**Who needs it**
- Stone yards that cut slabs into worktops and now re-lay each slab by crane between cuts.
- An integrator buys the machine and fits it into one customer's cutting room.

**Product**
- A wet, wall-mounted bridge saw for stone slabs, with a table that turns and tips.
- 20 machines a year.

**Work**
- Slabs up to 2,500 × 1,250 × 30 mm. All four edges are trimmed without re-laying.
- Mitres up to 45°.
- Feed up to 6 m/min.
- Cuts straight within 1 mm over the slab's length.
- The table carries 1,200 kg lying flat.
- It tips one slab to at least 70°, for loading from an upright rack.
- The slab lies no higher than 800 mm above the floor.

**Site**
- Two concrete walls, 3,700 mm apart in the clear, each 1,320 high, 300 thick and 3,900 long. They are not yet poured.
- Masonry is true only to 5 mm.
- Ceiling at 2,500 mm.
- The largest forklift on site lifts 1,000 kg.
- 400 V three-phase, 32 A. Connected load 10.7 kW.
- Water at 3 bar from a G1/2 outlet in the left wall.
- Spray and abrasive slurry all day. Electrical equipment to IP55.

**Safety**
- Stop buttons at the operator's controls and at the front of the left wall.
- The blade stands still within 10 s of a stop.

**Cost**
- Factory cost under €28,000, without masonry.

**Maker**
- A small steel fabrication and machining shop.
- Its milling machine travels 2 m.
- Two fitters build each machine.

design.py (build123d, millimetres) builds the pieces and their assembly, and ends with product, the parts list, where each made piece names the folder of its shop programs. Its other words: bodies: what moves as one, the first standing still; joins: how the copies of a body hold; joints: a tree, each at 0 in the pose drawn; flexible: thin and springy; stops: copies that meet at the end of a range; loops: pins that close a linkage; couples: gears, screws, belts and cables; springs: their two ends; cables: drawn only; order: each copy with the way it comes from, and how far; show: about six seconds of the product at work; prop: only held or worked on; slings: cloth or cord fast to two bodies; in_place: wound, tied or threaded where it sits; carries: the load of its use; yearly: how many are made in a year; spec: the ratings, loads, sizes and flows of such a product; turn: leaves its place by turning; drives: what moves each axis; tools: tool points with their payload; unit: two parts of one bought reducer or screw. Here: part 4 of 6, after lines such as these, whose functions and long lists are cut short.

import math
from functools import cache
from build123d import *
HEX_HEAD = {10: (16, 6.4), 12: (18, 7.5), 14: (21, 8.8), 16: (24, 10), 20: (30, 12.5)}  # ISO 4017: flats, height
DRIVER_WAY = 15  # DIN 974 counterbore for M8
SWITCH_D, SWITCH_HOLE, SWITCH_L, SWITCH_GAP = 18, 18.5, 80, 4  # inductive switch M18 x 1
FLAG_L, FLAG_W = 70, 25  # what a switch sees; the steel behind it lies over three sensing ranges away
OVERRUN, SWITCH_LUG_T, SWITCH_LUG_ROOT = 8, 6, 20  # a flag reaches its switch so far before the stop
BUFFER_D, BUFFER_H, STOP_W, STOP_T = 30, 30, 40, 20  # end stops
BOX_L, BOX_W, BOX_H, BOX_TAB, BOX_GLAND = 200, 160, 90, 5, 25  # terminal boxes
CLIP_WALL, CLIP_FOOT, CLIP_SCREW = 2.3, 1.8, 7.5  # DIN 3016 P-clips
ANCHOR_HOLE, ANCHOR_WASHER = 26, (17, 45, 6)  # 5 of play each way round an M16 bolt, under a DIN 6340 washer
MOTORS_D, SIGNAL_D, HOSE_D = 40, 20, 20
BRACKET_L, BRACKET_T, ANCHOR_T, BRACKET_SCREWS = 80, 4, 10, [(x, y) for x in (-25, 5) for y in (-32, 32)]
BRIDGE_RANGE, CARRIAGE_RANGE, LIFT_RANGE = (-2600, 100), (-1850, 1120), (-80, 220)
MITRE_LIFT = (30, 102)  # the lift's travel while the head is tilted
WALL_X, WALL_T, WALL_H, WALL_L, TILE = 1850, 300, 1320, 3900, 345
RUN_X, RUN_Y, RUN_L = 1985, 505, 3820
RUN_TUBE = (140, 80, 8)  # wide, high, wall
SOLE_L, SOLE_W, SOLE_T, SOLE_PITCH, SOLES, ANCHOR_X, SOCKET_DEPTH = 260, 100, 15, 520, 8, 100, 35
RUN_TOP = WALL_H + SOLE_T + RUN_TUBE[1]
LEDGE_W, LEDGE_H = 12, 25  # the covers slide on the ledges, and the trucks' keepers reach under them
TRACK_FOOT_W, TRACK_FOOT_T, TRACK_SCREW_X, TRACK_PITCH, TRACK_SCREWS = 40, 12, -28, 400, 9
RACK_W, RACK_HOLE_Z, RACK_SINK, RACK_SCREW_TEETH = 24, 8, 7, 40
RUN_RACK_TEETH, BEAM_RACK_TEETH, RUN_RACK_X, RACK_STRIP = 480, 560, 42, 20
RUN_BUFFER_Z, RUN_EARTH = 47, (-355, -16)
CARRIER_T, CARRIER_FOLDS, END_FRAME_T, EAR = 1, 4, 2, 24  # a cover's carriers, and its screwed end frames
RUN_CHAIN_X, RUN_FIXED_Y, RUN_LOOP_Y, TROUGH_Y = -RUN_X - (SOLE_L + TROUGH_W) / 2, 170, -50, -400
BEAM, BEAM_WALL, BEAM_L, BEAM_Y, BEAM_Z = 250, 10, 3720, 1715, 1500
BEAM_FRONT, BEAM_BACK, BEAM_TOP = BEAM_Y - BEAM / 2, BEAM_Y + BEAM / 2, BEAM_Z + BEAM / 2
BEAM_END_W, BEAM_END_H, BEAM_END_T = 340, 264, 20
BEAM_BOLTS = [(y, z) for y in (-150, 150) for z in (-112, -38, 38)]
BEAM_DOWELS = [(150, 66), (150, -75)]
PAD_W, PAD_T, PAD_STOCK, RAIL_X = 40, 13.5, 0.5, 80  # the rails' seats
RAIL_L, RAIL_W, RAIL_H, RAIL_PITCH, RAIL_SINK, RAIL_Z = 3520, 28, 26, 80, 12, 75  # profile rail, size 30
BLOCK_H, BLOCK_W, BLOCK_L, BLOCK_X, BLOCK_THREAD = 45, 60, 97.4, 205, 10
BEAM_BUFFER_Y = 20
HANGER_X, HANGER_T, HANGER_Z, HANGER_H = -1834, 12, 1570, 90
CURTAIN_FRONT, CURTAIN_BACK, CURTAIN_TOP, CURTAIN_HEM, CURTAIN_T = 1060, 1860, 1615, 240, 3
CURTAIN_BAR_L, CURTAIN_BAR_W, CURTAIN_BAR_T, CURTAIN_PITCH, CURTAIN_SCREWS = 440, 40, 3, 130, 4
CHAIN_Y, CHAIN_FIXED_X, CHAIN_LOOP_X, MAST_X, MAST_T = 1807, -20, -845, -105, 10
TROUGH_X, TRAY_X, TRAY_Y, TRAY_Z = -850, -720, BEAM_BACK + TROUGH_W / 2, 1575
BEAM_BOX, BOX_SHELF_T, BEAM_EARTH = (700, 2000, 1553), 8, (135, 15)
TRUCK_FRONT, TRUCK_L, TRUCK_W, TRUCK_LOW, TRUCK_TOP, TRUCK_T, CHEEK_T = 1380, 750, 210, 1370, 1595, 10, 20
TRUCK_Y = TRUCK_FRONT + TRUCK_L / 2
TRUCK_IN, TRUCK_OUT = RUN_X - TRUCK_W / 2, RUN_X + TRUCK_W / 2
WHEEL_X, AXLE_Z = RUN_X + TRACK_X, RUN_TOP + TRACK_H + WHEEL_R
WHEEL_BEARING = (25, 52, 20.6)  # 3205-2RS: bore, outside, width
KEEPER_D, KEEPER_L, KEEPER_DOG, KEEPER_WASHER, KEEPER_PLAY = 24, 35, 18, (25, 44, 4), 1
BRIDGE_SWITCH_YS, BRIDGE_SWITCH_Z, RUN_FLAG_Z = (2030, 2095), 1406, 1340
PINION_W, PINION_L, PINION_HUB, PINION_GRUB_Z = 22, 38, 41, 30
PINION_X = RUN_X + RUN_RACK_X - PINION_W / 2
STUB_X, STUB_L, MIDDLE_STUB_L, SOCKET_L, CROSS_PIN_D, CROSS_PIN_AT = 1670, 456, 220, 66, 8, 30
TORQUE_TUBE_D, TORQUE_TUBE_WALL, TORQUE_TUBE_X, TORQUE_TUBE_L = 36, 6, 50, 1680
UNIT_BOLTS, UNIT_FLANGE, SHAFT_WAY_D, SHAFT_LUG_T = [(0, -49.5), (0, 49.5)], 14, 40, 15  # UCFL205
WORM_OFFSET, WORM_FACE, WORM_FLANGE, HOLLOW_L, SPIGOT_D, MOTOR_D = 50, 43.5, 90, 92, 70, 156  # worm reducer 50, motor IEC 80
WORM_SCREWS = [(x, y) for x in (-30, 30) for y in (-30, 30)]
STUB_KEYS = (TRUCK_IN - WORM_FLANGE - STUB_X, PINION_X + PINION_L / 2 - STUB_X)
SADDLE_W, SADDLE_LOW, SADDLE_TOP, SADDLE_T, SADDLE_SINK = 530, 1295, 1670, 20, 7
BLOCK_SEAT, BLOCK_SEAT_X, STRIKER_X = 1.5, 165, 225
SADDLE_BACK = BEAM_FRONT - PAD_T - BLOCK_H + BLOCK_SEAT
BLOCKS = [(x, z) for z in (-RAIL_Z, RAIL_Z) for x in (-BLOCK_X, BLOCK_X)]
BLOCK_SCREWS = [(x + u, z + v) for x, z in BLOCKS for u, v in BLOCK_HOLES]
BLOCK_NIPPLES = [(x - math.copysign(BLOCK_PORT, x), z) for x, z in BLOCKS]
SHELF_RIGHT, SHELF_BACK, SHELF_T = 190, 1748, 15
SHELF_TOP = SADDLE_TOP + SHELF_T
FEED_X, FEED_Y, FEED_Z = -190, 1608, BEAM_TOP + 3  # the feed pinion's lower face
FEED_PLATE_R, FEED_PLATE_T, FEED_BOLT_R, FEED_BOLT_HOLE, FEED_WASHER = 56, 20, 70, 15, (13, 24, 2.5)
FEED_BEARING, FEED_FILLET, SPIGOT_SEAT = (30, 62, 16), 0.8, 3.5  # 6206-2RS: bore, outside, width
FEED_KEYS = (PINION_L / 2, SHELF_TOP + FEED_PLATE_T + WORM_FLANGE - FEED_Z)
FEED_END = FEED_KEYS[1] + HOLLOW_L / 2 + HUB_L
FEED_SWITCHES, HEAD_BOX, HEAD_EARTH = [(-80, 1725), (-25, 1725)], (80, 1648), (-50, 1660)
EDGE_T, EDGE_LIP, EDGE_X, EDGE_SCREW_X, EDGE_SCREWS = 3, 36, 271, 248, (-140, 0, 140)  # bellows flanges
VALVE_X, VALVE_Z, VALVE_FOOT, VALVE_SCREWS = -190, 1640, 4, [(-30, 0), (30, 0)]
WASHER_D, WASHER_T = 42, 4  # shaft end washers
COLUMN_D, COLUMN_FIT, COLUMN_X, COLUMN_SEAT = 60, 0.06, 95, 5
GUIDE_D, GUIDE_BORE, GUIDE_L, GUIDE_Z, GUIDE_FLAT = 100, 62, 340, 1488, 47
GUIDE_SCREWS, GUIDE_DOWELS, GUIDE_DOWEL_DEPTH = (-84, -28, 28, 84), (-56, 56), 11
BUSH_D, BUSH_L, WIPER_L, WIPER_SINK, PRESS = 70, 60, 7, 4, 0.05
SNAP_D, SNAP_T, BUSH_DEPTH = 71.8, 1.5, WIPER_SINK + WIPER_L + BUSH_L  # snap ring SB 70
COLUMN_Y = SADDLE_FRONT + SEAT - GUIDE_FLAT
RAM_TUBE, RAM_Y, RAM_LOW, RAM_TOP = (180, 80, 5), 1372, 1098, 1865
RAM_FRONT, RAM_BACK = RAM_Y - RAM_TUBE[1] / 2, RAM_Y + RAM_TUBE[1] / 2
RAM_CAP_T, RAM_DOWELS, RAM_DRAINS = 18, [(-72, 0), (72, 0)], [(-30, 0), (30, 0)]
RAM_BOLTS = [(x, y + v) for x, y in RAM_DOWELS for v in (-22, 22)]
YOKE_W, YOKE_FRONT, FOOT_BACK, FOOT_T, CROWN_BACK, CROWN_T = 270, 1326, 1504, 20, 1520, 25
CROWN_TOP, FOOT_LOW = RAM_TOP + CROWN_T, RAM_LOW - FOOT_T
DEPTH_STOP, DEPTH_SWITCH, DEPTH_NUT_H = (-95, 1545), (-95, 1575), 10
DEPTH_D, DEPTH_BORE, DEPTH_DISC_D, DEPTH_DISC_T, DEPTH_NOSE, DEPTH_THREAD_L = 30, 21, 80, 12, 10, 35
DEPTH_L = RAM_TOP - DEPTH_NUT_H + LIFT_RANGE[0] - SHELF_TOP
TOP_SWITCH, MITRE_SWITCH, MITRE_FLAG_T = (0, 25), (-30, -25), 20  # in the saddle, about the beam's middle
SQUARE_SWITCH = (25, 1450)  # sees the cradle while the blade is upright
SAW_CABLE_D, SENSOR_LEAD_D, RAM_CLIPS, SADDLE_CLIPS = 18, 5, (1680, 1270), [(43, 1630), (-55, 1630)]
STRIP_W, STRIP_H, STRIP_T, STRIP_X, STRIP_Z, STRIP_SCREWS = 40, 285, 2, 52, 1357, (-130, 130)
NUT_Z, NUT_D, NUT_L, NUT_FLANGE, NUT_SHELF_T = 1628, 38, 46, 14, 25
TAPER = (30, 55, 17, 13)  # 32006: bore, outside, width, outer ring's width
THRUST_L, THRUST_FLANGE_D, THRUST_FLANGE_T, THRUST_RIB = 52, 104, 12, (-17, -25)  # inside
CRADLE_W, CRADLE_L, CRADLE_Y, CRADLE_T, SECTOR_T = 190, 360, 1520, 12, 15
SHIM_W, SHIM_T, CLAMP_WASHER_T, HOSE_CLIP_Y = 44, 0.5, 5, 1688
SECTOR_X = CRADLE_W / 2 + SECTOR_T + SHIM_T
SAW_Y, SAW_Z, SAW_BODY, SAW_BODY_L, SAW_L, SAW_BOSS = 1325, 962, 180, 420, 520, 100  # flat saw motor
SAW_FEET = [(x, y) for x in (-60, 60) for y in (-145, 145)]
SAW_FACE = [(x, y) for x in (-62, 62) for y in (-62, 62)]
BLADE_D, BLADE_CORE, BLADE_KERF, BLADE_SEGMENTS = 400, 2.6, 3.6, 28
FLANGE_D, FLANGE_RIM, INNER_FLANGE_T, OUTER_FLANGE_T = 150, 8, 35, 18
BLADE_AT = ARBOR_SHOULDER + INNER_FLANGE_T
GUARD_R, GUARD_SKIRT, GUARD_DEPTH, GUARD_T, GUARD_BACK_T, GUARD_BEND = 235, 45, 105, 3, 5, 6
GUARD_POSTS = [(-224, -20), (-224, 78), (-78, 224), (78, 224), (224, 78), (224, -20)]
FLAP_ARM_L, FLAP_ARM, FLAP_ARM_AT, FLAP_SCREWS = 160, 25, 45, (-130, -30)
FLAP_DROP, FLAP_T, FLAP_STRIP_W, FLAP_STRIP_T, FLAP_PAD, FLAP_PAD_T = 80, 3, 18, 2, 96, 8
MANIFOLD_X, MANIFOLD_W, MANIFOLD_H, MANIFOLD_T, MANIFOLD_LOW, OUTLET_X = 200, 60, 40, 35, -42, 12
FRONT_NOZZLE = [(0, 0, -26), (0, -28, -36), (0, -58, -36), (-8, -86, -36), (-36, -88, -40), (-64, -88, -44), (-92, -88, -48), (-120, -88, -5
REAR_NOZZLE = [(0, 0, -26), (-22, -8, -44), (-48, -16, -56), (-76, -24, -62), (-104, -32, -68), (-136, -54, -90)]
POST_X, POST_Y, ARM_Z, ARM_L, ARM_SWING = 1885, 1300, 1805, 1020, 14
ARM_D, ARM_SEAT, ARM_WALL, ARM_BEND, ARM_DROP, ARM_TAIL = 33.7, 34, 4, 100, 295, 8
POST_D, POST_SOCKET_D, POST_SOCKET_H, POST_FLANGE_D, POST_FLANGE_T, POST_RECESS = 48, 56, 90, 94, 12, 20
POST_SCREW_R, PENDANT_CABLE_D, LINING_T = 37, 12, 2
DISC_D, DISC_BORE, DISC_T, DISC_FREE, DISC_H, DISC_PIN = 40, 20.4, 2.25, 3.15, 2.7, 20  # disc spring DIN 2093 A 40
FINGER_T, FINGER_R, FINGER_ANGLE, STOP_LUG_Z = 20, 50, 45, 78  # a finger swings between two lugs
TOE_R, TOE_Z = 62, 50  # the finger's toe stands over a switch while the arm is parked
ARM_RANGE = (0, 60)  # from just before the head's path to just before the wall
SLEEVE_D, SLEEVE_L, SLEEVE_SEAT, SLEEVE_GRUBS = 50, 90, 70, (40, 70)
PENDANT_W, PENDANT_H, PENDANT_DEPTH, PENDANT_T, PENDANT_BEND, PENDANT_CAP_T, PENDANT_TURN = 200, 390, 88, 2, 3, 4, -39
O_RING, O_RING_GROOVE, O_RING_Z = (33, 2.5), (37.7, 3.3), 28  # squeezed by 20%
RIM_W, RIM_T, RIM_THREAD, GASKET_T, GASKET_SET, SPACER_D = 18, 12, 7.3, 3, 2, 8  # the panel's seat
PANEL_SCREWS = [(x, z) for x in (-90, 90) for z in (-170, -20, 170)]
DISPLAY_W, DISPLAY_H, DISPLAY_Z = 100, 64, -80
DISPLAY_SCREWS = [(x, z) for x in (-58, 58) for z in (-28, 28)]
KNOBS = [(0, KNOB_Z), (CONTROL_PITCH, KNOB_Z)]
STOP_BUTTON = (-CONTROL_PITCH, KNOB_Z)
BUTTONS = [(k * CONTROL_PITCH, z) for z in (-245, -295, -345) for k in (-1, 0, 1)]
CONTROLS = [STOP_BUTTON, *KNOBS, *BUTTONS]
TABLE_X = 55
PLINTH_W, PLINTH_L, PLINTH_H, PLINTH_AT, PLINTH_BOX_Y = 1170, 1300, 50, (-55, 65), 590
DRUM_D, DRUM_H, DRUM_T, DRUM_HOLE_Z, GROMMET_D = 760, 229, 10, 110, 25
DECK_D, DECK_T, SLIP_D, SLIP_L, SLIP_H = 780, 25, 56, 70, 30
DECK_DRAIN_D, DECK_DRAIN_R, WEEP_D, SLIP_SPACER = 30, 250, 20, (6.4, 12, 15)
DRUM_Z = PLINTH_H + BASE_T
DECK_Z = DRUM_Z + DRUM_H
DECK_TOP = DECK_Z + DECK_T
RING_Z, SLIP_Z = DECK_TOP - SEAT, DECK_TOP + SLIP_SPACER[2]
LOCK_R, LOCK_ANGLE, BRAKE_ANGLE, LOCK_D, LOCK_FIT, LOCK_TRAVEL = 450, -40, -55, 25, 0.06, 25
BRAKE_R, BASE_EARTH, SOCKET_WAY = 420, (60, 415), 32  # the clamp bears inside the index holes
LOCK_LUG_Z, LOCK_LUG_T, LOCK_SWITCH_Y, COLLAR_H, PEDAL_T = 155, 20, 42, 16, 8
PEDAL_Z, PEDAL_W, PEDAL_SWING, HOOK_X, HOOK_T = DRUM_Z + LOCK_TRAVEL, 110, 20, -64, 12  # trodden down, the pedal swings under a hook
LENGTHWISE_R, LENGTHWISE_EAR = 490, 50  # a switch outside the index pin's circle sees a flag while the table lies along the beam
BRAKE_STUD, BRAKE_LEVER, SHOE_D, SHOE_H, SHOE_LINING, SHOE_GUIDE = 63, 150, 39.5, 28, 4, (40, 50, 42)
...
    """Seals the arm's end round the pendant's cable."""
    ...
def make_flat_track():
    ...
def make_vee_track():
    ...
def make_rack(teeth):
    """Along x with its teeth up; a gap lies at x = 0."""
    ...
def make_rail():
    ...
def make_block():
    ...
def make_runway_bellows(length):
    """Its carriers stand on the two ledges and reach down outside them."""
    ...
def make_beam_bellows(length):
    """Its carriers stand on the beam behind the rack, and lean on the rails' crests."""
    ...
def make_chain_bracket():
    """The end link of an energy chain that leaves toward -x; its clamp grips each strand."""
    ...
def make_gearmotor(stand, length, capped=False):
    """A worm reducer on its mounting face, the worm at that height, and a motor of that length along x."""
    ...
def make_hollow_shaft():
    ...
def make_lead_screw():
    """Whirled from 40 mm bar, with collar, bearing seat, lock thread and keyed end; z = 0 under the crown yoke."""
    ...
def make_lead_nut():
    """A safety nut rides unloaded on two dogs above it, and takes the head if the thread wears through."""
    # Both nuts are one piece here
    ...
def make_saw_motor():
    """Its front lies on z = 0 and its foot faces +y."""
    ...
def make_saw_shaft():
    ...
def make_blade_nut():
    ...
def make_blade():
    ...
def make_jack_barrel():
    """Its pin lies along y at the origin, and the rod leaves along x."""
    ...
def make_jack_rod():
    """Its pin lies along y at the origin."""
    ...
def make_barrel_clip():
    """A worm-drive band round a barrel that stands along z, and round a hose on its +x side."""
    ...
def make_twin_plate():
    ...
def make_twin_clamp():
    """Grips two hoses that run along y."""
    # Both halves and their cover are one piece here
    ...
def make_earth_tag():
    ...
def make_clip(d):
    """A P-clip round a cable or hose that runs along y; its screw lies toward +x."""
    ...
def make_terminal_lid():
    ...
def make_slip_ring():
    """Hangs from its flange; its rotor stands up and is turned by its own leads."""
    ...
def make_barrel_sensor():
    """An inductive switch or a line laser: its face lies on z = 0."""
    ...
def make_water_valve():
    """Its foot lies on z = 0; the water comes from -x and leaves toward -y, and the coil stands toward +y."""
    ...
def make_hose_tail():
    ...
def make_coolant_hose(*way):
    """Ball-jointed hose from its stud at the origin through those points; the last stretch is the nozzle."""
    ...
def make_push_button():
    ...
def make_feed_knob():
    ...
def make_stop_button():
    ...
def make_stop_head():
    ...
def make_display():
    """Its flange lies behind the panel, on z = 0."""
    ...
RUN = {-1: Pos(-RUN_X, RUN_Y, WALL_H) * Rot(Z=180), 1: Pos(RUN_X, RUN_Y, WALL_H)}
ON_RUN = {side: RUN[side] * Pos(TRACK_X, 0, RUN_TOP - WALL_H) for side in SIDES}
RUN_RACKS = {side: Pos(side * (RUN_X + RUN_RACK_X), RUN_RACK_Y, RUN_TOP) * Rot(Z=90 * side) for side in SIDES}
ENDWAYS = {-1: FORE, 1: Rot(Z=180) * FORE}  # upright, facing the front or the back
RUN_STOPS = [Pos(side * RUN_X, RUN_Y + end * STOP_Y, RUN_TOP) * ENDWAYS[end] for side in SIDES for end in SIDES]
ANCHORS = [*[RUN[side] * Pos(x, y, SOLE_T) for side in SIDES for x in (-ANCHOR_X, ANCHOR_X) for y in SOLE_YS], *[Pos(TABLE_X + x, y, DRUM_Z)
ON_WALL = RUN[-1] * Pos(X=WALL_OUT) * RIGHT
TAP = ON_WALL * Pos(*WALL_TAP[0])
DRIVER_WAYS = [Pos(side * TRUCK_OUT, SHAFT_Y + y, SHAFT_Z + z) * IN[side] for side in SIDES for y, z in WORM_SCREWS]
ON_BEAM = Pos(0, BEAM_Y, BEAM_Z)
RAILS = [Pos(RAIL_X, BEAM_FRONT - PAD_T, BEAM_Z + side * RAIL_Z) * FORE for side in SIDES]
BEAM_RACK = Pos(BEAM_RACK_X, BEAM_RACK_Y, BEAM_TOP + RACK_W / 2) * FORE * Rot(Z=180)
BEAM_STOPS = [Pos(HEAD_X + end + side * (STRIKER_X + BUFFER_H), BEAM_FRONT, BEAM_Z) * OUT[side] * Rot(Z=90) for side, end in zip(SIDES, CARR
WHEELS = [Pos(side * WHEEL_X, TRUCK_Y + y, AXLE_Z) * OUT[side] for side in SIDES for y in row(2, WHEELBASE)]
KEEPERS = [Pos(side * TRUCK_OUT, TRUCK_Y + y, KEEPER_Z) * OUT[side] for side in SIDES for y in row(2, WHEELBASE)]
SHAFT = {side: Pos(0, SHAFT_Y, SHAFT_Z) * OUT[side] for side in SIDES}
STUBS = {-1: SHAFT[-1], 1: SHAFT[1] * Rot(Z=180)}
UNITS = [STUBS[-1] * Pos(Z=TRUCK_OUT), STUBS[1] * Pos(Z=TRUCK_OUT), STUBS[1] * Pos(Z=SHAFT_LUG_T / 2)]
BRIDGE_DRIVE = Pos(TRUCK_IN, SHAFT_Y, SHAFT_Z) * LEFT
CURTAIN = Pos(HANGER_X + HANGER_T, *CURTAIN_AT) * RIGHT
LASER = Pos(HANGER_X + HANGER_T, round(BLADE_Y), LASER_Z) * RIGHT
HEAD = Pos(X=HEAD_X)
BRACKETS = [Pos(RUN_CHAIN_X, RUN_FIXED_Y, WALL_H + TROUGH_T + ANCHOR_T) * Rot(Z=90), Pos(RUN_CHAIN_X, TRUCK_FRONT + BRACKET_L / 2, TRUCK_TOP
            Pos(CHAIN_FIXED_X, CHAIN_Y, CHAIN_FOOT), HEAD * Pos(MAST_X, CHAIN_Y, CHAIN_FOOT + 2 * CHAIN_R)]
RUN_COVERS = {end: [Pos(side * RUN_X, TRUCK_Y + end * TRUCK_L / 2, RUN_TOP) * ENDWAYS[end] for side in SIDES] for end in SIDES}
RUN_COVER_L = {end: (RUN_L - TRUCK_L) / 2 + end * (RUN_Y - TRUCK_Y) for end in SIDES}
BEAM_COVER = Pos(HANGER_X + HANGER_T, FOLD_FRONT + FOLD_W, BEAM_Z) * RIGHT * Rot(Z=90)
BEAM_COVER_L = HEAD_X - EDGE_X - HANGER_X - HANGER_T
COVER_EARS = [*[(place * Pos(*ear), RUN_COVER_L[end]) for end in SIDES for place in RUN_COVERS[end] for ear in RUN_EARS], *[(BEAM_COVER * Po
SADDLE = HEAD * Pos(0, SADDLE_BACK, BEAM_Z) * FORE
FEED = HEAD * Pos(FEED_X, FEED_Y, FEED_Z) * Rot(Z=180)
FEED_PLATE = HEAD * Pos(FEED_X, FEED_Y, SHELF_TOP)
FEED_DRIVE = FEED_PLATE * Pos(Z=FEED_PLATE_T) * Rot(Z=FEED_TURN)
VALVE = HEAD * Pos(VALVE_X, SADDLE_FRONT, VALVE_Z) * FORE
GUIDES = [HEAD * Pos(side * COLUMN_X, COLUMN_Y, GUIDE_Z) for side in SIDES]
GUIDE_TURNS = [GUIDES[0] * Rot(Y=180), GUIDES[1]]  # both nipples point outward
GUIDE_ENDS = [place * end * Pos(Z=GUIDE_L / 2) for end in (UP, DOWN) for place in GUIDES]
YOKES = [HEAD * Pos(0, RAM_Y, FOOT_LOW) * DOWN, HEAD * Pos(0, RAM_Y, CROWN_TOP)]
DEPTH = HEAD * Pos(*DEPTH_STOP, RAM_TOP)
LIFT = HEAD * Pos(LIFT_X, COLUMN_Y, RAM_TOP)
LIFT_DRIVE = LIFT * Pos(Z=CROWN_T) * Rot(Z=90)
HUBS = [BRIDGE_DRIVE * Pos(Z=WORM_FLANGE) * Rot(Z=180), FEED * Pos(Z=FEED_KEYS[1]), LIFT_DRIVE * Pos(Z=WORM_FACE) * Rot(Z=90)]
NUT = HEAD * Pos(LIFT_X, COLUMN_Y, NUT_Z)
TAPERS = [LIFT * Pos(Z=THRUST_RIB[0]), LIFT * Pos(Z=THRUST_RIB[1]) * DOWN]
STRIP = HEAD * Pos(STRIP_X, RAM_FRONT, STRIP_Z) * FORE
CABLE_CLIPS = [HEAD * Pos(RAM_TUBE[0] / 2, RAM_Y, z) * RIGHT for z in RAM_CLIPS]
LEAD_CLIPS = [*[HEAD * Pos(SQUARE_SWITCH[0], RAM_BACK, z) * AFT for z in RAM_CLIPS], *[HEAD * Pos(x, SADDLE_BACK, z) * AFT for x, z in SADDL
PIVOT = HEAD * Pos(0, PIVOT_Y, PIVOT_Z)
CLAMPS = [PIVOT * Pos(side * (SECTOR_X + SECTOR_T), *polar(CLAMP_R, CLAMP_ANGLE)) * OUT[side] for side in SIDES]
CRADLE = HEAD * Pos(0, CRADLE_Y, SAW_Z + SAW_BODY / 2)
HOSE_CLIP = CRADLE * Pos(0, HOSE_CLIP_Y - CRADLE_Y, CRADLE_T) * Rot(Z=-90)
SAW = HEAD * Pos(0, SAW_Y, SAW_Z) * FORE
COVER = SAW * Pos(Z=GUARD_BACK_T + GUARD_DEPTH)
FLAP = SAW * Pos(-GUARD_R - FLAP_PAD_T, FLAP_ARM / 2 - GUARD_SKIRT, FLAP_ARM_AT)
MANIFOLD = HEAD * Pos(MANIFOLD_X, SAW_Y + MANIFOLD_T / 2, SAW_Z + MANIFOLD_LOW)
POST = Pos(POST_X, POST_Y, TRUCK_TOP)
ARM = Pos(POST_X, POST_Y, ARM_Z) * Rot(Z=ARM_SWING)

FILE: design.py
PENDANT = ARM * Pos(-ARM_L, 0, SLEEVE_SEAT - SLEEVE_L - ARM_DROP) * Rot(Z=PENDANT_TURN)
PANEL = PENDANT * Pos(Y=-PENDANT_DEPTH / 2 - GASKET_SET) * FORE
MOUTH = PANEL * Pos(0, -PENDANT_H / 2, -GASKET_SET)
TABLE = Pos(X=TABLE_X)
LOCK = TABLE * Rot(Z=LOCK_ANGLE) * Pos(X=LOCK_R)
BRAKE = TABLE * Rot(Z=BRAKE_ANGLE) * Pos(X=BRAKE_R)
SHOE = BRAKE * Pos(Z=TURN_Z - SHOE_LINING - SHOE_H)
LID = TABLE * Pos(Z=FRAME_LOW + LID_GASKET_SET)
HINGE = [TABLE * Pos(x, HINGE_Y, HINGE_Z) * RIGHT for x in HINGES]
FEET, EYES = ([TABLE * Pos(side * JACK_X, *pin) for side in SIDES] for pin in (JACK_FOOT, JACK_EYE))
AIM = Rot(X=JACK_RISE) * Rot(Z=90) * DOWN
JACK_PINS = [place * Pos(X=FORK_GAP / 2 + LUG_T) * RIGHT for place in FEET + EYES]
BANDS = [place * AIM * Pos(X=BAND_AT) * RIGHT * Rot(Z=turn) for place, turn in zip(FEET, (180, 0))]
REAR_BEAM = TABLE * Pos(0, FRAME_Y, FRAME_LOW + FRAME_TUBE[1] / 2)
# One clamp hangs under the rear beam behind each jack; the others lead the right jack's hoses along its back
TWINS = [*[REAR_BEAM * Pos(side * (JACK_X + BAND_HOSE / 2), 0, -FRAME_TUBE[1] / 2 - TWIN_PLATE[2]) * DOWN for side in SIDES],
         *[REAR_BEAM * Pos(x, FRAME_TUBE[0] / 2 + TWIN_PLATE[2]) * AFT * Rot(Z=-90) for x in TWIN_XS]]
PUMP = TABLE * Pos(PUMP_X, PUMP_Y, FRAME_LOW - PUMP_PLATE_T)
BATTEN_PLACES = [TABLE * Pos(x, 0, SLAT_Z + SLAT_T) * Rot(Z=0 if k else 180) for k, x in enumerate(BATTENS)]
END_BATTEN_PLACES = [TABLE * Pos(x, 0, SLAT_Z + SLAT_T) * Rot(Z=turn) for x, turn in zip(END_BATTENS, (180, 0))]
PEG_PINS = [TABLE * Pos(x, PEG_PIN_AT - TOP_L / 2, PEG_Z) * IN[side] * Pos(Z=TOP_TUBE[0] / 2) for x, side in zip(ARMS, SIDES * 2)]
BOXES = {"wall": ON_WALL * Pos(*WALL_BOXES[0]), "plinth": TABLE * Pos(0, PLINTH_BOX_Y, PLINTH_H), "beam": Pos(*BEAM_BOX) * Rot(Z=90),
         "head": HEAD * Pos(*HEAD_BOX, SHELF_TOP) * Rot(Z=90), "signal": ON_WALL * Pos(*WALL_BOXES[1])}
EARTHS = {"wall": RUN[-1] * Pos(RUN_TUBE[0] / 2, 0, SOLE_T + RUN_TUBE[1] / 2) * RIGHT * Pos(*RUN_EARTH) * Rot(Z=-90), "plinth": TABLE * Pos(*BASE_EARTH, DRUM_Z),
          "beam": Pos(*BEAM_BOX) * Pos(*BEAM_EARTH) * Rot(Z=90), "head": HEAD * Pos(*HEAD_EARTH, SHELF_TOP) * Rot(Z=-90)}
TRUCK_LUGS = [Pos(SWITCH_LUG_ROOT - TRUCK_IN, y, BRIDGE_SWITCH_Z) * Rot(Z=-90) for y in BRIDGE_SWITCH_YS]
# Each switch: the face on which its rear nut bears, how far before that it senses, and the plate between its nuts
SWITCHES = {
    **{name: (place, BRIDGE_SWITCH_Z - RUN_FLAG_Z - FLAG_W - SWITCH_GAP, SWITCH_LUG_T) for name, place in zip(("front", "back"), TRUCK_LUGS)},
    "arm": (POST * Rot(Z=FINGER_ANGLE) * Pos(TOE_R, 0, -TRUCK_T) * Rot(Z=90) * DOWN, TRUCK_T + TOE_Z - SWITCH_GAP, TRUCK_T),
    **{name: (HEAD * Pos(x, y, SHELF_TOP), SHELF_TOP - BEAM_TOP - FLAG_W - SWITCH_GAP, SHELF_T) for name, (x, y) in zip(("left", "right"), FEED_SWITCHES)},
    **{name: (SADDLE * Pos(x, z) * DOWN, SADDLE_BACK - RAM_BACK - FLAG_L - SWITCH_GAP, SADDLE_T) for name, (x, z) in (("top", TOP_SWITCH), ("mitre", MITRE_SWITCH))},
    "depth": (HEAD * Pos(*DEPTH_SWITCH, SADDLE_TOP) * DOWN, SHELF_T + DEPTH_NOSE - SWITCH_GAP, SHELF_T),
    "square": (HEAD * Pos(*SQUARE_SWITCH, RAM_LOW), RAM_LOW - SAW_Z - SAW_BODY / 2 - CRADLE_T - SWITCH_GAP, FOOT_T),
    "lock": (LOCK * Pos(0, LOCK_SWITCH_Y, LOCK_LUG_Z + LOCK_LUG_T), LOCK_LUG_Z + LOCK_LUG_T - PEDAL_Z - PEDAL_T - SWITCH_GAP, LOCK_LUG_T),
    "down": (TABLE * Pos(JOISTS[2], DOWN_SWITCH_Y, FRAME_TOP - 30) * DOWN, REST_T + 30 - SWITCH_GAP, SWITCH_LUG_T),
    "lengthwise": (TABLE * Pos(LENGTHWISE_R, 0, DECK_Z) * DOWN, TURN_Z - FLAG_W - SWITCH_GAP - DECK_Z, DECK_T),
}
SIGHT = (LASER * Pos(Z=-HANGER_T) * DOWN, SWITCH_L / 2, HANGER_T)


def pair(inner, thickness):
    """Where two plates begin that stand so far to each side of the middle."""
    return -inner - thickness, inner


if __name__ == "__main__":
    wall, runway, sole_plate, runway_end, rack_strip = make_wall(), make_runway(), make_sole_plate(), make_runway_end(), make_rack_strip()

    runway_stop, beam_stop, buffer, flag, runway_rack = make_runway_stop(), make_beam_stop(), make_buffer(), make_switch_flag(), make_rack(RUN_RACK_TEETH)
    front_bellows, rear_bellows = (make_runway_bellows(RUN_COVER_L[end]) for end in SIDES)
    wall_inlay, anchor_washer, ledge, keeper_screw, keeper_washer = make_wall_inlay(), make_ring(*ANCHOR_WASHER), make_runway_ledge(), make_keeper_screw(), make_ring(*KEEPER_WASHER)
    inner_cheek, outer_cheek, truck_end, vee_wheel, flat_wheel = make_inner_cheek(), make_outer_cheek(), make_truck_end(), make_vee_wheel(), make_flat_wheel()
    wheel_axle, axle_spacer, axle_washer, axle_nut = make_wheel_axle(), make_axle_spacer(), make_ring(21, 37, 3), make_axle_nut()
    wheel_outer, wheel_inner, wheel_clip = make_ring(36.1, *WHEEL_BEARING[1:]), make_ring(WHEEL_BEARING[0], 36, WHEEL_BEARING[2]), make_circlip(46, 55, 2)
    beam_end, rail_pad, rail, block, dowel, cross_pin = make_beam_end(), make_rail_pad(), make_rail(), make_block(), make_pin(10, 40), make_pin(CROSS_PIN_D, TORQUE_TUBE_D)
    torque_tube, end_stub, pinion, key, hollow_shaft = make_torque_tube(), make_end_stub(), make_pinion(), make_key(), make_hollow_shaft()
    bearing_unit, unit_ring, end_washer, striker, bellows_flange = make_bearing_unit(), make_unit_ring(), make_end_washer(), make_striker(), make_bellows_flange()
    column_guide, column_bush, wiper, column = make_column_guide(), make_column_bush(), make_ring(COLUMN_D, BUSH_D + 0.04, WIPER_L), make_column()
    taper_cup, taper_cone, sector, cradle_side, pivot_screw = make_taper_cup(), make_taper_cone(), make_sector(), make_cradle_side(), make_pivot_screw()
    clamp_washer, guard_post, tilt_shim, knob, button = make_ring(13, 35, CLAMP_WASHER_T), make_guard_post(), make_tilt_shim(), make_feed_knob(), make_push_button()
    control_nut, sensor, sensor_nut, earth_tag, terminal_lid = make_nut(22, 27, 6), make_barrel_sensor(), make_nut(SWITCH_D, 24, 4), make_earth_tag(), make_terminal_lid()
    index_bush, frame_beam, frame_tie, rest_pad, knuckle = make_index_bush(), make_frame_beam(), make_frame_tie(), make_rest_pad(), make_hinge_knuckle()
    leaf, hinge_bush, hinge_pin, jack_pin, pin_clip = make_hinge_leaf(), make_hinge_bush(), make_hinge_pin(), make_jack_pin(), make_circlip(28.6, 37, 1.5)
    jack_fork, fork_gusset, rod_lug, jack_barrel, jack_rod = make_jack_fork(), make_fork_gusset(), make_rod_lug(), make_jack_barrel(), make_jack_rod()
    spine, joist, peg_arm, noggin, arm_link, joist_cap = make_spine(), make_joist(), make_peg_arm(), make_noggin(), make_arm_link(), make_joist_cap()
    slab_peg, peg_head, slat, arm_slat, batten, end_batten = make_slab_peg(), make_peg_head(), make_slat(), make_arm_slat(), make_batten(), make_end_batten()
    m6x16, m6x20, m6x30, m6x60, m10x30 = make_cap_screw(6, 16), make_cap_screw(6, 20), make_cap_screw(6, 30), make_cap_screw(6, 60), make_cap_screw(10, 30)
    m8x20, m8x25, m8x30, m8x50, sunk_m6x35 = make_cap_screw(8, 20), make_cap_screw(8, 25), make_cap_screw(8, 30), make_cap_screw(8, 50), make_sunk_screw(6, 35)
    bolt_m10x25, bolt_m12x35, bolt_m12x40, stop_lug = make_bolt(10, 25), make_bolt(12, 35), make_bolt(12, 40), make_stop_lug()
    bolt_m12x60, bolt_m14x30, bolt_m16x40, m6x10 = make_bolt(12, 60), make_bolt(14, 30), make_bolt(16, 40), make_cap_screw(6, 10)
    dome_m4x8, dome_m5x10, dome_m6x16, grub_m6x8, grub_m8x8 = make_dome_screw(4, 8), make_dome_screw(5, 10), make_dome_screw(6, 16), make_set_screw(6, 8), make_set_screw(8, 8)
    m6x12, grub_m6x6, hose_tail, chain_anchor, trough = make_cap_screw(6, 12), make_set_screw(6, 6), make_hose_tail(), make_chain_anchor(), make_chain_trough()
    dome_m4x10, dome_m5x8, dome_m5x12, panel_spacer = make_dome_screw(4, 10), make_dome_screw(5, 8), make_dome_screw(5, 12), make_ring(5.3, SPACER_D, GASKET_SET)
    snap_ring, nipple, cable_clip, plug = make_circlip(SNAP_D - 4.6, SNAP_D, SNAP_T), make_grease_nipple(), make_clip(SAW_CABLE_D), make_pin(DRIVER_WAY + 0.6, 12)
    lead_clip, chain_bracket, switch_lug, ram_cap, guide_dowel = make_clip(SENSOR_LEAD_D), make_chain_bracket(), make_switch_lug(), make_ram_cap(), make_pin(8, 24)
    bolt_m16x45, sunk_m6x12, sunk_m8x30, feed_washer = make_bolt(16, 45), make_sunk_screw(6, 12), make_sunk_screw(8, 30), make_ring(*FEED_WASHER)
    disc_spring, detent_pin, stop_head, slip_spacer = make_disc_spring(), make_detent_pin(), make_stop_head(), make_ring(*SLIP_SPACER)
    barrel_clip, twin_plate, twin_clamp = make_barrel_clip(), make_twin_plate(), make_twin_clamp()

    assembly = Compound(children=[
        *[RUN[side] * wall for side in SIDES],  # Wall
        *[RUN[side] * Pos(Y=y) * wall_inlay for side in SIDES for y in SOLE_YS],  # Wall inlay
        *[RUN[side] * Pos(Y=y) * sole_plate for side in SIDES for y in SOLE_YS],  # Sole plate
        *[place * anchor_washer for place in ANCHORS],  # Anchor washer
        *[place * Pos(Z=ANCHOR_WASHER[2]) * bolt_m16x45 for place in ANCHORS],  # Anchor bolt
        *[RUN[side] * Pos(Z=SOLE_T + RUN_TUBE[1] / 2) * Rot(Z=90) * runway for side in SIDES],  # Runway
        *[RUN[side] * Pos(x, 0, RUN_TOP - WALL_H) * Rot(Z=90) * ledge for side in SIDES for x in row(2, RUN_TUBE[0] + LEDGE_W)],  # Runway ledge
        *[RUN[side] * Pos(0, end * RUN_L / 2, SOLE_T) * ENDWAYS[end] * runway_end for side in SIDES for end in SIDES],  # Runway end
        *[place * runway_stop for place in RUN_STOPS],  # Runway stop
        *[place * Pos(Y=RUN_BUFFER_Z) * DOWN * buffer for place in RUN_STOPS],  # Buffer
        ON_RUN[-1] * make_vee_track(),  # Vee track-1
        ON_RUN[1] * make_flat_track(),  # Flat track-1
        *[ON_RUN[side] * Pos(TRACK_SCREW_X, y, TRACK_FOOT_T) * m8x20 for side in SIDES for y in TRACK_YS],  # Track screw
        *[RUN_RACKS[side] * Pos(Y=(RACK_W + RACK_STRIP) / 2) * rack_strip for side in SIDES],  # Rack strip
        *[RUN_RACKS[side] * runway_rack for side in SIDES],  # Runway rack
        *[RUN_RACKS[side] * Pos(x, RACK_SINK - RACK_W / 2, RACK_HOLE_Z) * FORE * m6x30 for side in SIDES for x in rack_holes(RUN_RACK_TEETH)],  # Rack screw
        *[Pos((RUN_TUBE[0] + FLAG_L) / 2 - RUN_X, y + end + side * (FLAG_W / 2 - OVERRUN), RUN_FLAG_Z) * flag for side, y, end in zip(SIDES, BRIDGE_SWITCH_YS, BRIDGE_RANGE)],  # Switch flag
        Pos(RUN_CHAIN_X, TROUGH_Y, WALL_H) * trough,  # Chain trough-1
        *[place * front_bellows for place in RUN_COVERS[-1]],  # Front bellows
        *[place * rear_bellows for place in RUN_COVERS[1]],  # Rear bellows
        *[place * Pos(Z=END_FRAME_T) * dome_m5x8 for place, length in COVER_EARS],  # Bellows screw
        *[place * Pos(Z=length - END_FRAME_T) * DOWN * dome_m5x8 for place, length in COVER_EARS],  # Bellows screw

        *[Pos(x, TRUCK_Y, AXLE_Z) * RIGHT * inner_cheek for x in pair(TRUCK_IN, CHEEK_T)],  # Inner cheek
        *[Pos(x, TRUCK_Y, AXLE_Z) * RIGHT * outer_cheek for x in pair(TRUCK_OUT - CHEEK_T, CHEEK_T)],  # Outer cheek
        *[Pos(side * RUN_X, TRUCK_Y + end * (TRUCK_L / 2 - TRUCK_T), TRUCK_LOW) * ENDWAYS[end] * truck_end for side in SIDES for end in SIDES],  # Truck end
        Pos(-RUN_X, TRUCK_Y, TRUCK_TOP - TRUCK_T) * make_left_truck_top(),  # Left truck top-1
        Pos(RUN_X, TRUCK_Y, TRUCK_TOP - TRUCK_T) * make_right_truck_top(),  # Right truck top-1
        *[place * vee_wheel for place in WHEELS[:2]],  # Vee wheel
        *[place * flat_wheel for place in WHEELS[2:]],  # Flat wheel
        *[place * Pos(Z=-WHEEL_BEARING[2] / 2) * wheel_outer for place in WHEELS],  # Wheel bearing outer ring
        *[place * Pos(Z=-WHEEL_BEARING[2] / 2) * wheel_inner for place in WHEELS],  # Wheel bearing inner ring
        *[place * Pos(Z=WHEEL_BEARING[2] / 2) * wheel_clip for place in WHEELS],  # Wheel circlip
        *[place * Pos(Z=-WHEEL_BEARING[2] / 2) * wheel_axle for place in WHEELS],  # Wheel axle
        *[place * Pos(Z=WHEEL_BEARING[2] / 2) * axle_spacer for place in WHEELS],  # Axle spacer
        *[place * Pos(Z=TRUCK_OUT - WHEEL_X) * axle_washer for place in WHEELS],  # Axle washer
        *[place * Pos(Z=TRUCK_OUT - WHEEL_X + 3) * axle_nut for place in WHEELS],  # Axle nut
        *[place * keeper_washer for place in KEEPERS],  # Keeper washer
        *[place * Pos(Z=KEEPER_WASHER[2]) * keeper_screw for place in KEEPERS],  # Keeper screw
        *[place * Pos(Z=-SWITCH_LUG_T) * switch_lug for place in TRUCK_LUGS],  # Truck lug

        ON_BEAM * make_beam(),  # Beam-1
        *[ON_BEAM * Pos(X=x) * RIGHT * beam_end for x in pair(BEAM_L / 2, BEAM_END_T)],  # Beam end
        *[ON_BEAM * Pos(side * BEAM_L / 2, y, z) * IN[side] * bolt_m12x40 for side in SIDES for y, z in BEAM_BOLTS],  # Beam bolt
        *[ON_BEAM * Pos(side * BEAM_L / 2, y, z) * OUT[side] * dowel for side in SIDES for y, z in BEAM_DOWELS],  # Beam dowel
        *[place * Pos(Z=-PAD_T) * rail_pad for place in RAILS],  # Rail pad
        *[place * rail for place in RAILS],  # Profile rail
        *[place * Pos(x, 0, RAIL_H - RAIL_SINK) * m8x25 for place in RAILS for x in RAIL_XS],  # Rail screw
        BEAM_RACK * make_rack(BEAM_RACK_TEETH),  # Beam rack-1
        *[BEAM_RACK * Pos(x, RACK_SINK - RACK_W / 2, RACK_HOLE_Z) * FORE * m6x30 for x in rack_holes(BEAM_RACK_TEETH)],  # Rack screw
        *[place * beam_stop for place in BEAM_STOPS],  # Beam stop
        *[place * Pos(Y=BEAM_BUFFER_Y) * DOWN * buffer for place in BEAM_STOPS],  # Buffer
        *[HEAD * Pos(x + end + side * (FLAG_L / 2 - OVERRUN), y, BEAM_TOP) * flag for side, (x, y), end in zip(SIDES, FEED_SWITCHES, CARRIAGE_RANGE)],  # Switch flag
        ON_BEAM * Pos(X=HANGER_X) * RIGHT * make_bellows_hanger(),  # Bellows hanger-1
        BEAM_COVER * make_beam_bellows(BEAM_COVER_L),  # Beam bellows-1
        CURTAIN * make_curtain(),  # Curtain-1
        CURTAIN * Pos(Z=CURTAIN_T) * make_curtain_bar(),  # Curtain bar-1
        *[CURTAIN * Pos(y, z, CURTAIN_T + CURTAIN_BAR_T) * dome_m6x16 for y, z in CURTAIN_HOLES],  # Curtain screw
        SIGHT[0] * Pos(Z=-SIGHT[1]) * sensor,  # Line laser-1
        Pos(TRAY_X, TRAY_Y, TRAY_Z) * Rot(Z=90) * trough,  # Chain trough-2
        Pos(TROUGH_X, CHAIN_Y, BEAM_TOP) * Rot(Z=90) * trough,  # Chain trough-3
        *[BRACKETS[k] * Pos(Z=-ANCHOR_T) * chain_anchor for k in (0, 2, 3)],  # Chain anchor
        *[place * chain_bracket for place in BRACKETS],  # Chain bracket
        *[place * Pos(x, y, BRACKET_T) * sunk_m6x12 for place in BRACKETS for x, y in BRACKET_SCREWS],  # Bracket screw
        Pos(*BEAM_BOX) * Pos(Z=-BOX_SHELF_T) * make_box_shelf(),  # Box shelf-1

        SHAFT[1] * Pos(Z=-SHAFT_LUG_T / 2) * make_shaft_lug(),  # Shaft lug-1
        *[place * bearing_unit for place in UNITS],  # Bearing unit
        *[place * unit_ring for place in UNITS],  # Bearing unit ring
        *[place * UNIT_GRUB * grub_m6x6 for place in UNITS],  # Hub set screw
        *[place * HUB_GRUB * grub_m6x6 for place in HUBS],  # Hub set screw
        *[place * Pos(y, z, UNIT_FLANGE) * bolt_m14x30 for place in UNITS for y, z in UNIT_BOLTS],  # Bearing unit bolt
        SHAFT[1] * Pos(Z=-MIDDLE_STUB_L / 2) * make_middle_stub(),  # Middle stub-1
        *[SHAFT[side] * Pos(Z=TORQUE_TUBE_X) * torque_tube for side in SIDES],  # Torque tube
        *[STUBS[side] * Pos(Z=STUB_X) * end_stub for side in SIDES],  # End stub
        *[SHAFT[side] * Pos(-TORQUE_TUBE_D / 2, 0, x + CROSS_PIN_AT) * RIGHT * cross_pin for x in (TORQUE_TUBE_X, STUB_X) for side in SIDES],  # Cross pin
        *[STUBS[side] * Pos(Z=PINION_X) * pinion for side in SIDES],  # Pinion
        *[STUBS[side] * Pos(0, PINION_HUB / 2, PINION_X + PINION_GRUB_Z) * AFT * grub_m6x8 for side in SIDES],  # Pinion set screw
        *[STUBS[side] * Pos(Z=STUB_X + STUB_KEYS[k]) * key for side, k in ((-1, 1), (1, 1), (1, 0))],  # Key
        BRIDGE_DRIVE * make_gearmotor(WORM_FLANGE, 330),  # Bridge gearmotor-1
        HUBS[0] * hollow_shaft,  # Bridge gearmotor output-1
        *[BRIDGE_DRIVE * Pos(x, y, -CHEEK_T) * DOWN * m8x30 for x, y in WORM_SCREWS],  # Bridge drive screw
        *[place * plug for place in DRIVER_WAYS],  # Cheek plug

        *[SADDLE * Pos(x, z, BLOCK_SEAT - BLOCK_H) * block for x, z in BLOCKS],  # Rail block
        SADDLE * make_saddle(),  # Saddle-1
        *[SADDLE * Pos(x, z, SADDLE_T - SADDLE_SINK) * m8x20 for x, z in BLOCK_SCREWS],  # Block screw
        HEAD * Pos(FEED_X, FEED_Y, SADDLE_TOP) * make_shelf(),  # Shelf-1
        *[HEAD * Pos(x, SADDLE_BACK, BEAM_Z) * RIGHT * striker for x in pair(STRIKER_X - STOP_T, STOP_T)],  # Striker
        HEAD * Pos(MAST_X - MAST_T / 2, CHAIN_Y, SHELF_TOP) * RIGHT * make_chain_mast(),  # Chain mast-1
        NUT * Pos(Z=-NUT_SHELF_T) * make_nut_shelf(),  # Nut shelf-1
        *[SADDLE * Rot(Z=turn) * Pos(-EDGE_X, 0, SADDLE_T + EDGE_T) * DOWN * bellows_flange for turn in (0, 180)],  # Bellows flange
        *[SADDLE * Pos(side * EDGE_SCREW_X, z, SADDLE_T + EDGE_T) * dome_m6x16 for side in SIDES for z in EDGE_SCREWS],  # Flange screw
        FEED_DRIVE * make_gearmotor(WORM_FLANGE, 225),  # Feed gearmotor-1
        HUBS[1] * hollow_shaft,  # Feed gearmotor output-1
        *[FEED_PLATE * Pos(x, y) * DOWN * sunk_m8x30 for x, y in FEED_SCREWS],  # Feed drive screw
        FEED_PLATE * make_feed_plate(),  # Feed plate-1
        FEED_PLATE * make_ring(46.1, *FEED_BEARING[1:]),  # Feed bearing outer ring-1
        FEED_PLATE * make_ring(FEED_BEARING[0], 46, FEED_BEARING[2]),  # Feed bearing inner ring-1
        *[FEED_PLATE * Pos(x, y, FEED_PLATE_T) * feed_washer for x, y in FEED_BOLTS],  # Feed plate washer
        *[FEED_PLATE * Pos(x, y, FEED_PLATE_T + FEED_WASHER[2]) * bolt_m12x35 for x, y in FEED_BOLTS],  # Feed plate bolt
        FEED * make_feed_shaft(),  # Feed shaft-1
        FEED * pinion,  # Pinion-3
        FEED * Pos(0, PINION_HUB / 2, PINION_GRUB_Z) * AFT * grub_m6x8,  # Pinion set screw-3
        *[FEED * Pos(Z=z) * key for z in FEED_KEYS],  # Key
        FEED * Pos(Z=FEED_END) * end_washer,  # End washer-1
        FEED * Pos(Z=FEED_END + WASHER_T) * m8x20,  # End screw-1
        VALVE * make_water_valve(),  # Water valve-1
        *[VALVE * Pos(x, z, VALVE_FOOT) * m6x16 for x, z in VALVE_SCREWS],  # Valve screw
        *[place * column_guide for place in GUIDE_TURNS],  # Column guide
        *[place * NIPPLE * nipple for place in GUIDE_TURNS],  # Grease nipple
        *[SADDLE * Pos(x, z, SADDLE_T) * nipple for x, z in BLOCK_NIPPLES],  # Grease nipple
        NUT * NUT_NIPPLE * nipple,  # Grease nipple-7
        *[place * Pos(0, SADDLE_BACK - COLUMN_Y, z) * AFT * m10x30 for place in GUIDES for z in GUIDE_SCREWS],  # Guide screw
        *[place * Pos(0, GUIDE_FLAT - GUIDE_DOWEL_DEPTH + 1, z) * AFT * guide_dowel for place in GUIDES for z in GUIDE_DOWELS],  # Guide dowel
        *[place * Pos(Z=-BUSH_DEPTH) * column_bush for place in GUIDE_ENDS],  # Column bush
        *[place * Pos(Z=-WIPER_SINK - WIPER_L) * wiper for place in GUIDE_ENDS],  # Wiper
        *[place * Pos(Z=-WIPER_SINK) * snap_ring for place in GUIDE_ENDS],  # Guide circlip
        NUT * make_lead_nut(),  # Lead nut-1
        *[NUT * Pos(x, y, NUT_FLANGE) * m6x30 for x, y in NUT_SCREWS],  # Lead nut screw

        HEAD * Pos(0, RAM_Y, (RAM_LOW + RAM_TOP) / 2) * FORE * Rot(Z=90) * make_ram(),  # Ram-1
        *[HEAD * Pos(0, RAM_Y, z) * ram_cap for z in (RAM_LOW, RAM_TOP - RAM_CAP_T)],  # Ram cap
        HEAD * Pos(0, COLUMN_Y, FOOT_LOW) * make_foot_yoke(),  # Foot yoke-1
        HEAD * Pos(0, COLUMN_Y, RAM_TOP) * make_crown_yoke(),  # Crown yoke-1
        HEAD * Pos(0, RAM_Y, CROWN_TOP) * FORE * make_lifting_eye(),  # Lifting eye-1
        *[place * Pos(x, y) * bolt_m12x40 for place in YOKES for x, y in RAM_BOLTS],  # Yoke bolt
        *[place * Pos(x, y) * DOWN * dowel for place in YOKES for x, y in RAM_DOWELS],  # Yoke dowel
        DEPTH * Pos(Z=CROWN_T) * make_bolt(20, 120),  # Depth bolt-1
        DEPTH * DOWN * make_nut(20, HEX_HEAD[20][0], DEPTH_NUT_H),  # Depth lock nut-1
        DEPTH * Pos(Z=-DEPTH_NUT_H - DEPTH_L) * make_depth_stop(),  # Depth stop-1
        HEAD * Pos(TOP_SWITCH[0], RAM_BACK + FLAG_L / 2, BEAM_Z + TOP_SWITCH[1] - LIFT_RANGE[1] + OVERRUN - FLAG_W) * Rot(Z=90) * flag,  # Switch flag-5
        HEAD * Pos(MITRE_SWITCH[0] - MITRE_FLAG_T / 2, RAM_BACK + FLAG_L / 2, BEAM_Z + MITRE_SWITCH[1] - sum(MITRE_LIFT) / 2) * RIGHT * make_mitre_flag(),  # Mitre flag-1
        *[HEAD * Pos(side * COLUMN_X, COLUMN_Y, RAM_LOW - COLUMN_SEAT) * column for side in SIDES],  # Column
        *[HEAD * Pos(side * COLUMN_X, COLUMN_Y, FOOT_LOW) * Rot(Z=90) * DOWN * bolt_m16x40 for side in SIDES],  # Column bolt
        STRIP * make_rating_strip(),  # Rating strip-1
        *[STRIP * Pos(0, z, STRIP_T) * dome_m4x8 for z in STRIP_SCREWS],  # Strip screw
        *[place * cable_clip for place in CABLE_CLIPS],  # Cable clip
        *[place * Pos(SAW_CABLE_D / 2 + CLIP_SCREW, 0, CLIP_FOOT) * dome_m5x8 for place in CABLE_CLIPS],  # Clip screw
        LIFT * make_thrust_housing(),  # Thrust housing-1
        *[place * taper_cup for place in TAPERS],  # Thrust bearing outer ring
        *[place * taper_cone for place in TAPERS],  # Thrust bearing inner ring
        LIFT * Pos(Z=1 - THRUST_L) * make_ring(40, TAPER[1] + 0.02, 7),  # Shaft seal-1
        LIFT * Rot(Z=180) * make_lead_screw(),  # Lead screw-1
        LIFT * make_lock_nut(),  # Bearing lock nut-1
        LIFT_DRIVE * make_gearmotor(WORM_FACE, 300, capped=True),  # Lift gearmotor-1
        HUBS[2] * hollow_shaft,  # Lift gearmotor output-1
        HUBS[2] * key,  # Key-6
        *[LIFT * Pos(x, y, -THRUST_FLANGE_T) * DOWN * m8x50 for x, y in WORM_SCREWS],  # Lift drive screw

        *[PIVOT * Pos(X=x) * RIGHT * sector for x in pair(SECTOR_X, SECTOR_T)],  # Sector
        *[PIVOT * Pos(X=x) * RIGHT * cradle_side for x in pair(CRADLE_W / 2, SECTOR_T)],  # Cradle side
        CRADLE * make_cradle_plate(),  # Cradle plate-1
        HOSE_CLIP * make_clip(HOSE_D),  # Hose clip-1

        HOSE_CLIP * Pos(HOSE_D / 2 + CLIP_SCREW, 0, CLIP_FOOT) * dome_m5x8,  # Clip screw-3
        *[place * lead_clip for place in LEAD_CLIPS],  # Lead clip
        *[place * Pos(SENSOR_LEAD_D / 2 + CLIP_SCREW, 0, CLIP_FOOT) * dome_m5x8 for place in LEAD_CLIPS],  # Clip screw
        *[PIVOT * Pos(X=x) * RIGHT * tilt_shim for x in pair(SECTOR_X - SHIM_T, SHIM_T)],  # Tilt shim
        *[PIVOT * Pos(X=side * (SECTOR_X - SHIM_T)) * OUT[side] * pivot_screw for side in SIDES],  # Pivot screw
        *[place * clamp_washer for place in CLAMPS],  # Clamp washer
        *[place * Pos(Z=CLAMP_WASHER_T) * bolt_m12x35 for place in CLAMPS],  # Clamp bolt
        SAW * make_saw_motor(),  # Saw motor-1
        SAW * make_saw_shaft(),  # Saw motor shaft-1
        *[CRADLE * Pos(x, y, CRADLE_T) * bolt_m12x35 for x, y in SAW_FEET],  # Motor bolt
        SAW * Pos(Z=BLADE_AT) * DOWN * make_inner_flange(),  # Inner flange-1
        SAW * Pos(Z=BLADE_AT) * make_blade(),  # Blade-1
        SAW * Pos(Z=BLADE_AT + BLADE_CORE) * make_outer_flange(),  # Outer flange-1
        SAW * Pos(Z=BLADE_AT + BLADE_CORE + OUTER_FLANGE_T) * make_blade_nut(),  # Blade nut-1
        SAW * make_guard_back(),  # Guard back-1
        SAW * Pos(Z=GUARD_BACK_T) * make_guard_band(),  # Guard band-1
        *[SAW * Pos(x, z, GUARD_BACK_T) * m8x20 for x, z in SAW_FACE],  # Guard screw
        *[COVER * Pos(x, z) * guard_post for x, z in GUARD_POSTS],  # Guard post
        COVER * make_guard_cover(),  # Guard cover-1
        *[COVER * Pos(x, z, GUARD_T) * dome_m6x16 for x, z in GUARD_POSTS],  # Cover screw
        SAW * Pos(-GUARD_R, FLAP_PAD / 2 - GUARD_SKIRT, GUARD_BACK_T + GUARD_DEPTH / 2) * LEFT * make_flap_pad(),  # Flap pad-1
        FLAP * make_flap_arm(),  # Flap arm-1
        FLAP * make_splash_flap(),  # Splash flap-1
        FLAP * Pos(Z=FLAP_T) * make_flap_strip(),  # Flap strip-1
        *[FLAP * Pos(x, 0, FLAP_T + FLAP_STRIP_T) * dome_m5x12 for x in FLAP_SCREWS],  # Flap screw
        MANIFOLD * make_manifold(),  # Manifold-1
        MANIFOLD * Pos(Z=MANIFOLD_H) * hose_tail,  # Hose tail-1
        TAP * hose_tail,  # Hose tail-2
        *[VALVE * port * hose_tail for port in VALVE_PORTS],  # Hose tail
        MANIFOLD * Pos(X=OUTLET_X) * make_coolant_hose(*FRONT_NOZZLE),  # Front nozzle-1
        MANIFOLD * Pos(X=-OUTLET_X) * make_coolant_hose(*REAR_NOZZLE),  # Rear nozzle-1

        POST * make_post_socket(),  # Post socket-1
        *[POST * Pos(x, y, POST_FLANGE_T) * m8x20 for x, y in POST_SCREWS],  # Socket screw
        POST * Pos(Z=POST_SOCKET_H) * make_post_bush(),  # Post bush-1
        POST * Pos(Z=POST_SEAT - LINING_T) * make_ring(PIN_D + 0.5, PIN_BUSH_FLANGE_D, LINING_T),  # Friction washer-1
        POST * Pos(Z=POST_SEAT) * Rot(Z=ARM_SWING) * make_arm_post(),  # Arm post-1
        *[POST * Rot(Z=FINGER_ANGLE + end) * Pos(Z=STOP_LUG_Z) * face * Pos(Z=-FINGER_T / 2) * stop_lug for end, face in zip(ARM_RANGE, (DOWN, UP))],  # Stop lug
        POST * Rot(Z=FINGER_ANGLE) * FORE * Pos(Z=-FINGER_T / 2) * make_stop_finger(),  # Stop finger-1
        *[POST * Pos(Z=POST_RECESS - DISC_H) * face * Pos(Z=-DISC_H) * disc_spring for face in (DOWN, UP)],  # Friction spring
        POST * Pos(Z=POST_RECESS - 2 * DISC_H) * DOWN * end_washer,  # End washer-2
        POST * Pos(Z=POST_RECESS - 2 * DISC_H - WASHER_T) * DOWN * m8x20,  # End screw-2
        ARM * make_pendant_arm(),  # Pendant arm-1
        ARM * Pos(X=POST_D / 2 + ARM_TAIL) * RIGHT * make_arm_grommet(),  # Arm grommet-1
        ARM * Pos(-POST_D / 2, 3, -ARM_D / 2) * Rot(Z=180) * FORE * Pos(Z=-6) * make_arm_gusset(),  # Arm gusset-1
        PENDANT * make_pendant_sleeve(),  # Pendant sleeve-1
        PENDANT * Pos(Z=O_RING_Z) * make_o_ring(),  # Sleeve seal-1
        *[PENDANT * Pos(0, ARM_D / 2 + 8, z) * AFT * grub_m8x8 for z in SLEEVE_GRUBS],  # Sleeve set screw
        PENDANT * Pos(0, PENDANT_DEPTH / 2, -PENDANT_H / 2) * FORE * make_pendant_case(),  # Pendant case-1
        PENDANT * Pos(Z=-PENDANT_CAP_T) * make_pendant_top(),  # Pendant top-1
        PENDANT * Pos(Z=-PENDANT_H) * make_pendant_floor(),  # Pendant floor-1
        MOUTH * Pos(Z=-RIM_T) * make_pendant_rim(),  # Pendant rim-1
        MOUTH * make_panel_gasket(),  # Panel gasket-1
        *[MOUTH * Pos(x, z) * panel_spacer for x, z in PANEL_SCREWS],  # Panel spacer
        PANEL * make_pendant_panel(),  # Pendant panel-1
        *[MOUTH * Pos(x, z, GASKET_SET + PENDANT_T) * dome_m5x10 for x, z in PANEL_SCREWS],  # Panel screw
        PANEL * Pos(Y=DISPLAY_Z) * make_display(),  # Display-1
        *[PANEL * Pos(x, DISPLAY_Z + z, PENDANT_T) * dome_m4x10 for x, z in DISPLAY_SCREWS],  # Display screw
        PANEL * Pos(*STOP_BUTTON, PENDANT_T) * make_stop_button(),  # Stop button-1
        PANEL * Pos(*STOP_BUTTON, PENDANT_T) * make_stop_head(),  # Stop button head-1
        *[PANEL * Pos(x, z, PENDANT_T) * knob for x, z in KNOBS],  # Feed knob
        *[PANEL * Pos(x, z, PENDANT_T) * button for x, z in BUTTONS],  # Push button
        *[PANEL * Pos(x, z) * DOWN * control_nut for x, z in CONTROLS],  # Control nut

        TABLE * Pos(Z=PLINTH_H) * make_plinth(),  # Plinth-1
        TABLE * Pos(Z=PLINTH_H) * make_base_ring(),  # Base ring-1
        TABLE * Pos(Z=DRUM_Z) * make_drum(),  # Drum-1
        TABLE * Pos(0, DRUM_D / 2, DRUM_Z + DRUM_HOLE_Z) * AFT * make_grommet(GROMMET_D, DRUM_T + 0.4),  # Grommet-1
        TABLE * Pos(Z=DECK_Z) * make_pedestal_deck(),  # Pedestal deck-1
        *[TABLE * Pos(x, y, DECK_TOP) * slip_spacer for x, y in SLIP_SCREWS],  # Slip ring spacer
        TABLE * Pos(Z=SLIP_Z) * make_slip_ring(),  # Slip ring-1
        *[TABLE * Pos(x, y, SLIP_Z + BOX_TAB) * m6x30 for x, y in SLIP_SCREWS],  # Slip ring screw
        LOCK * Pos(Z=LOCK_LUG_Z) * make_lock_lug(),  # Lock lug-1
        LOCK * Pos(Z=PEDAL_Z + PEDAL_T) * make_index_pin(),  # Index pin-1
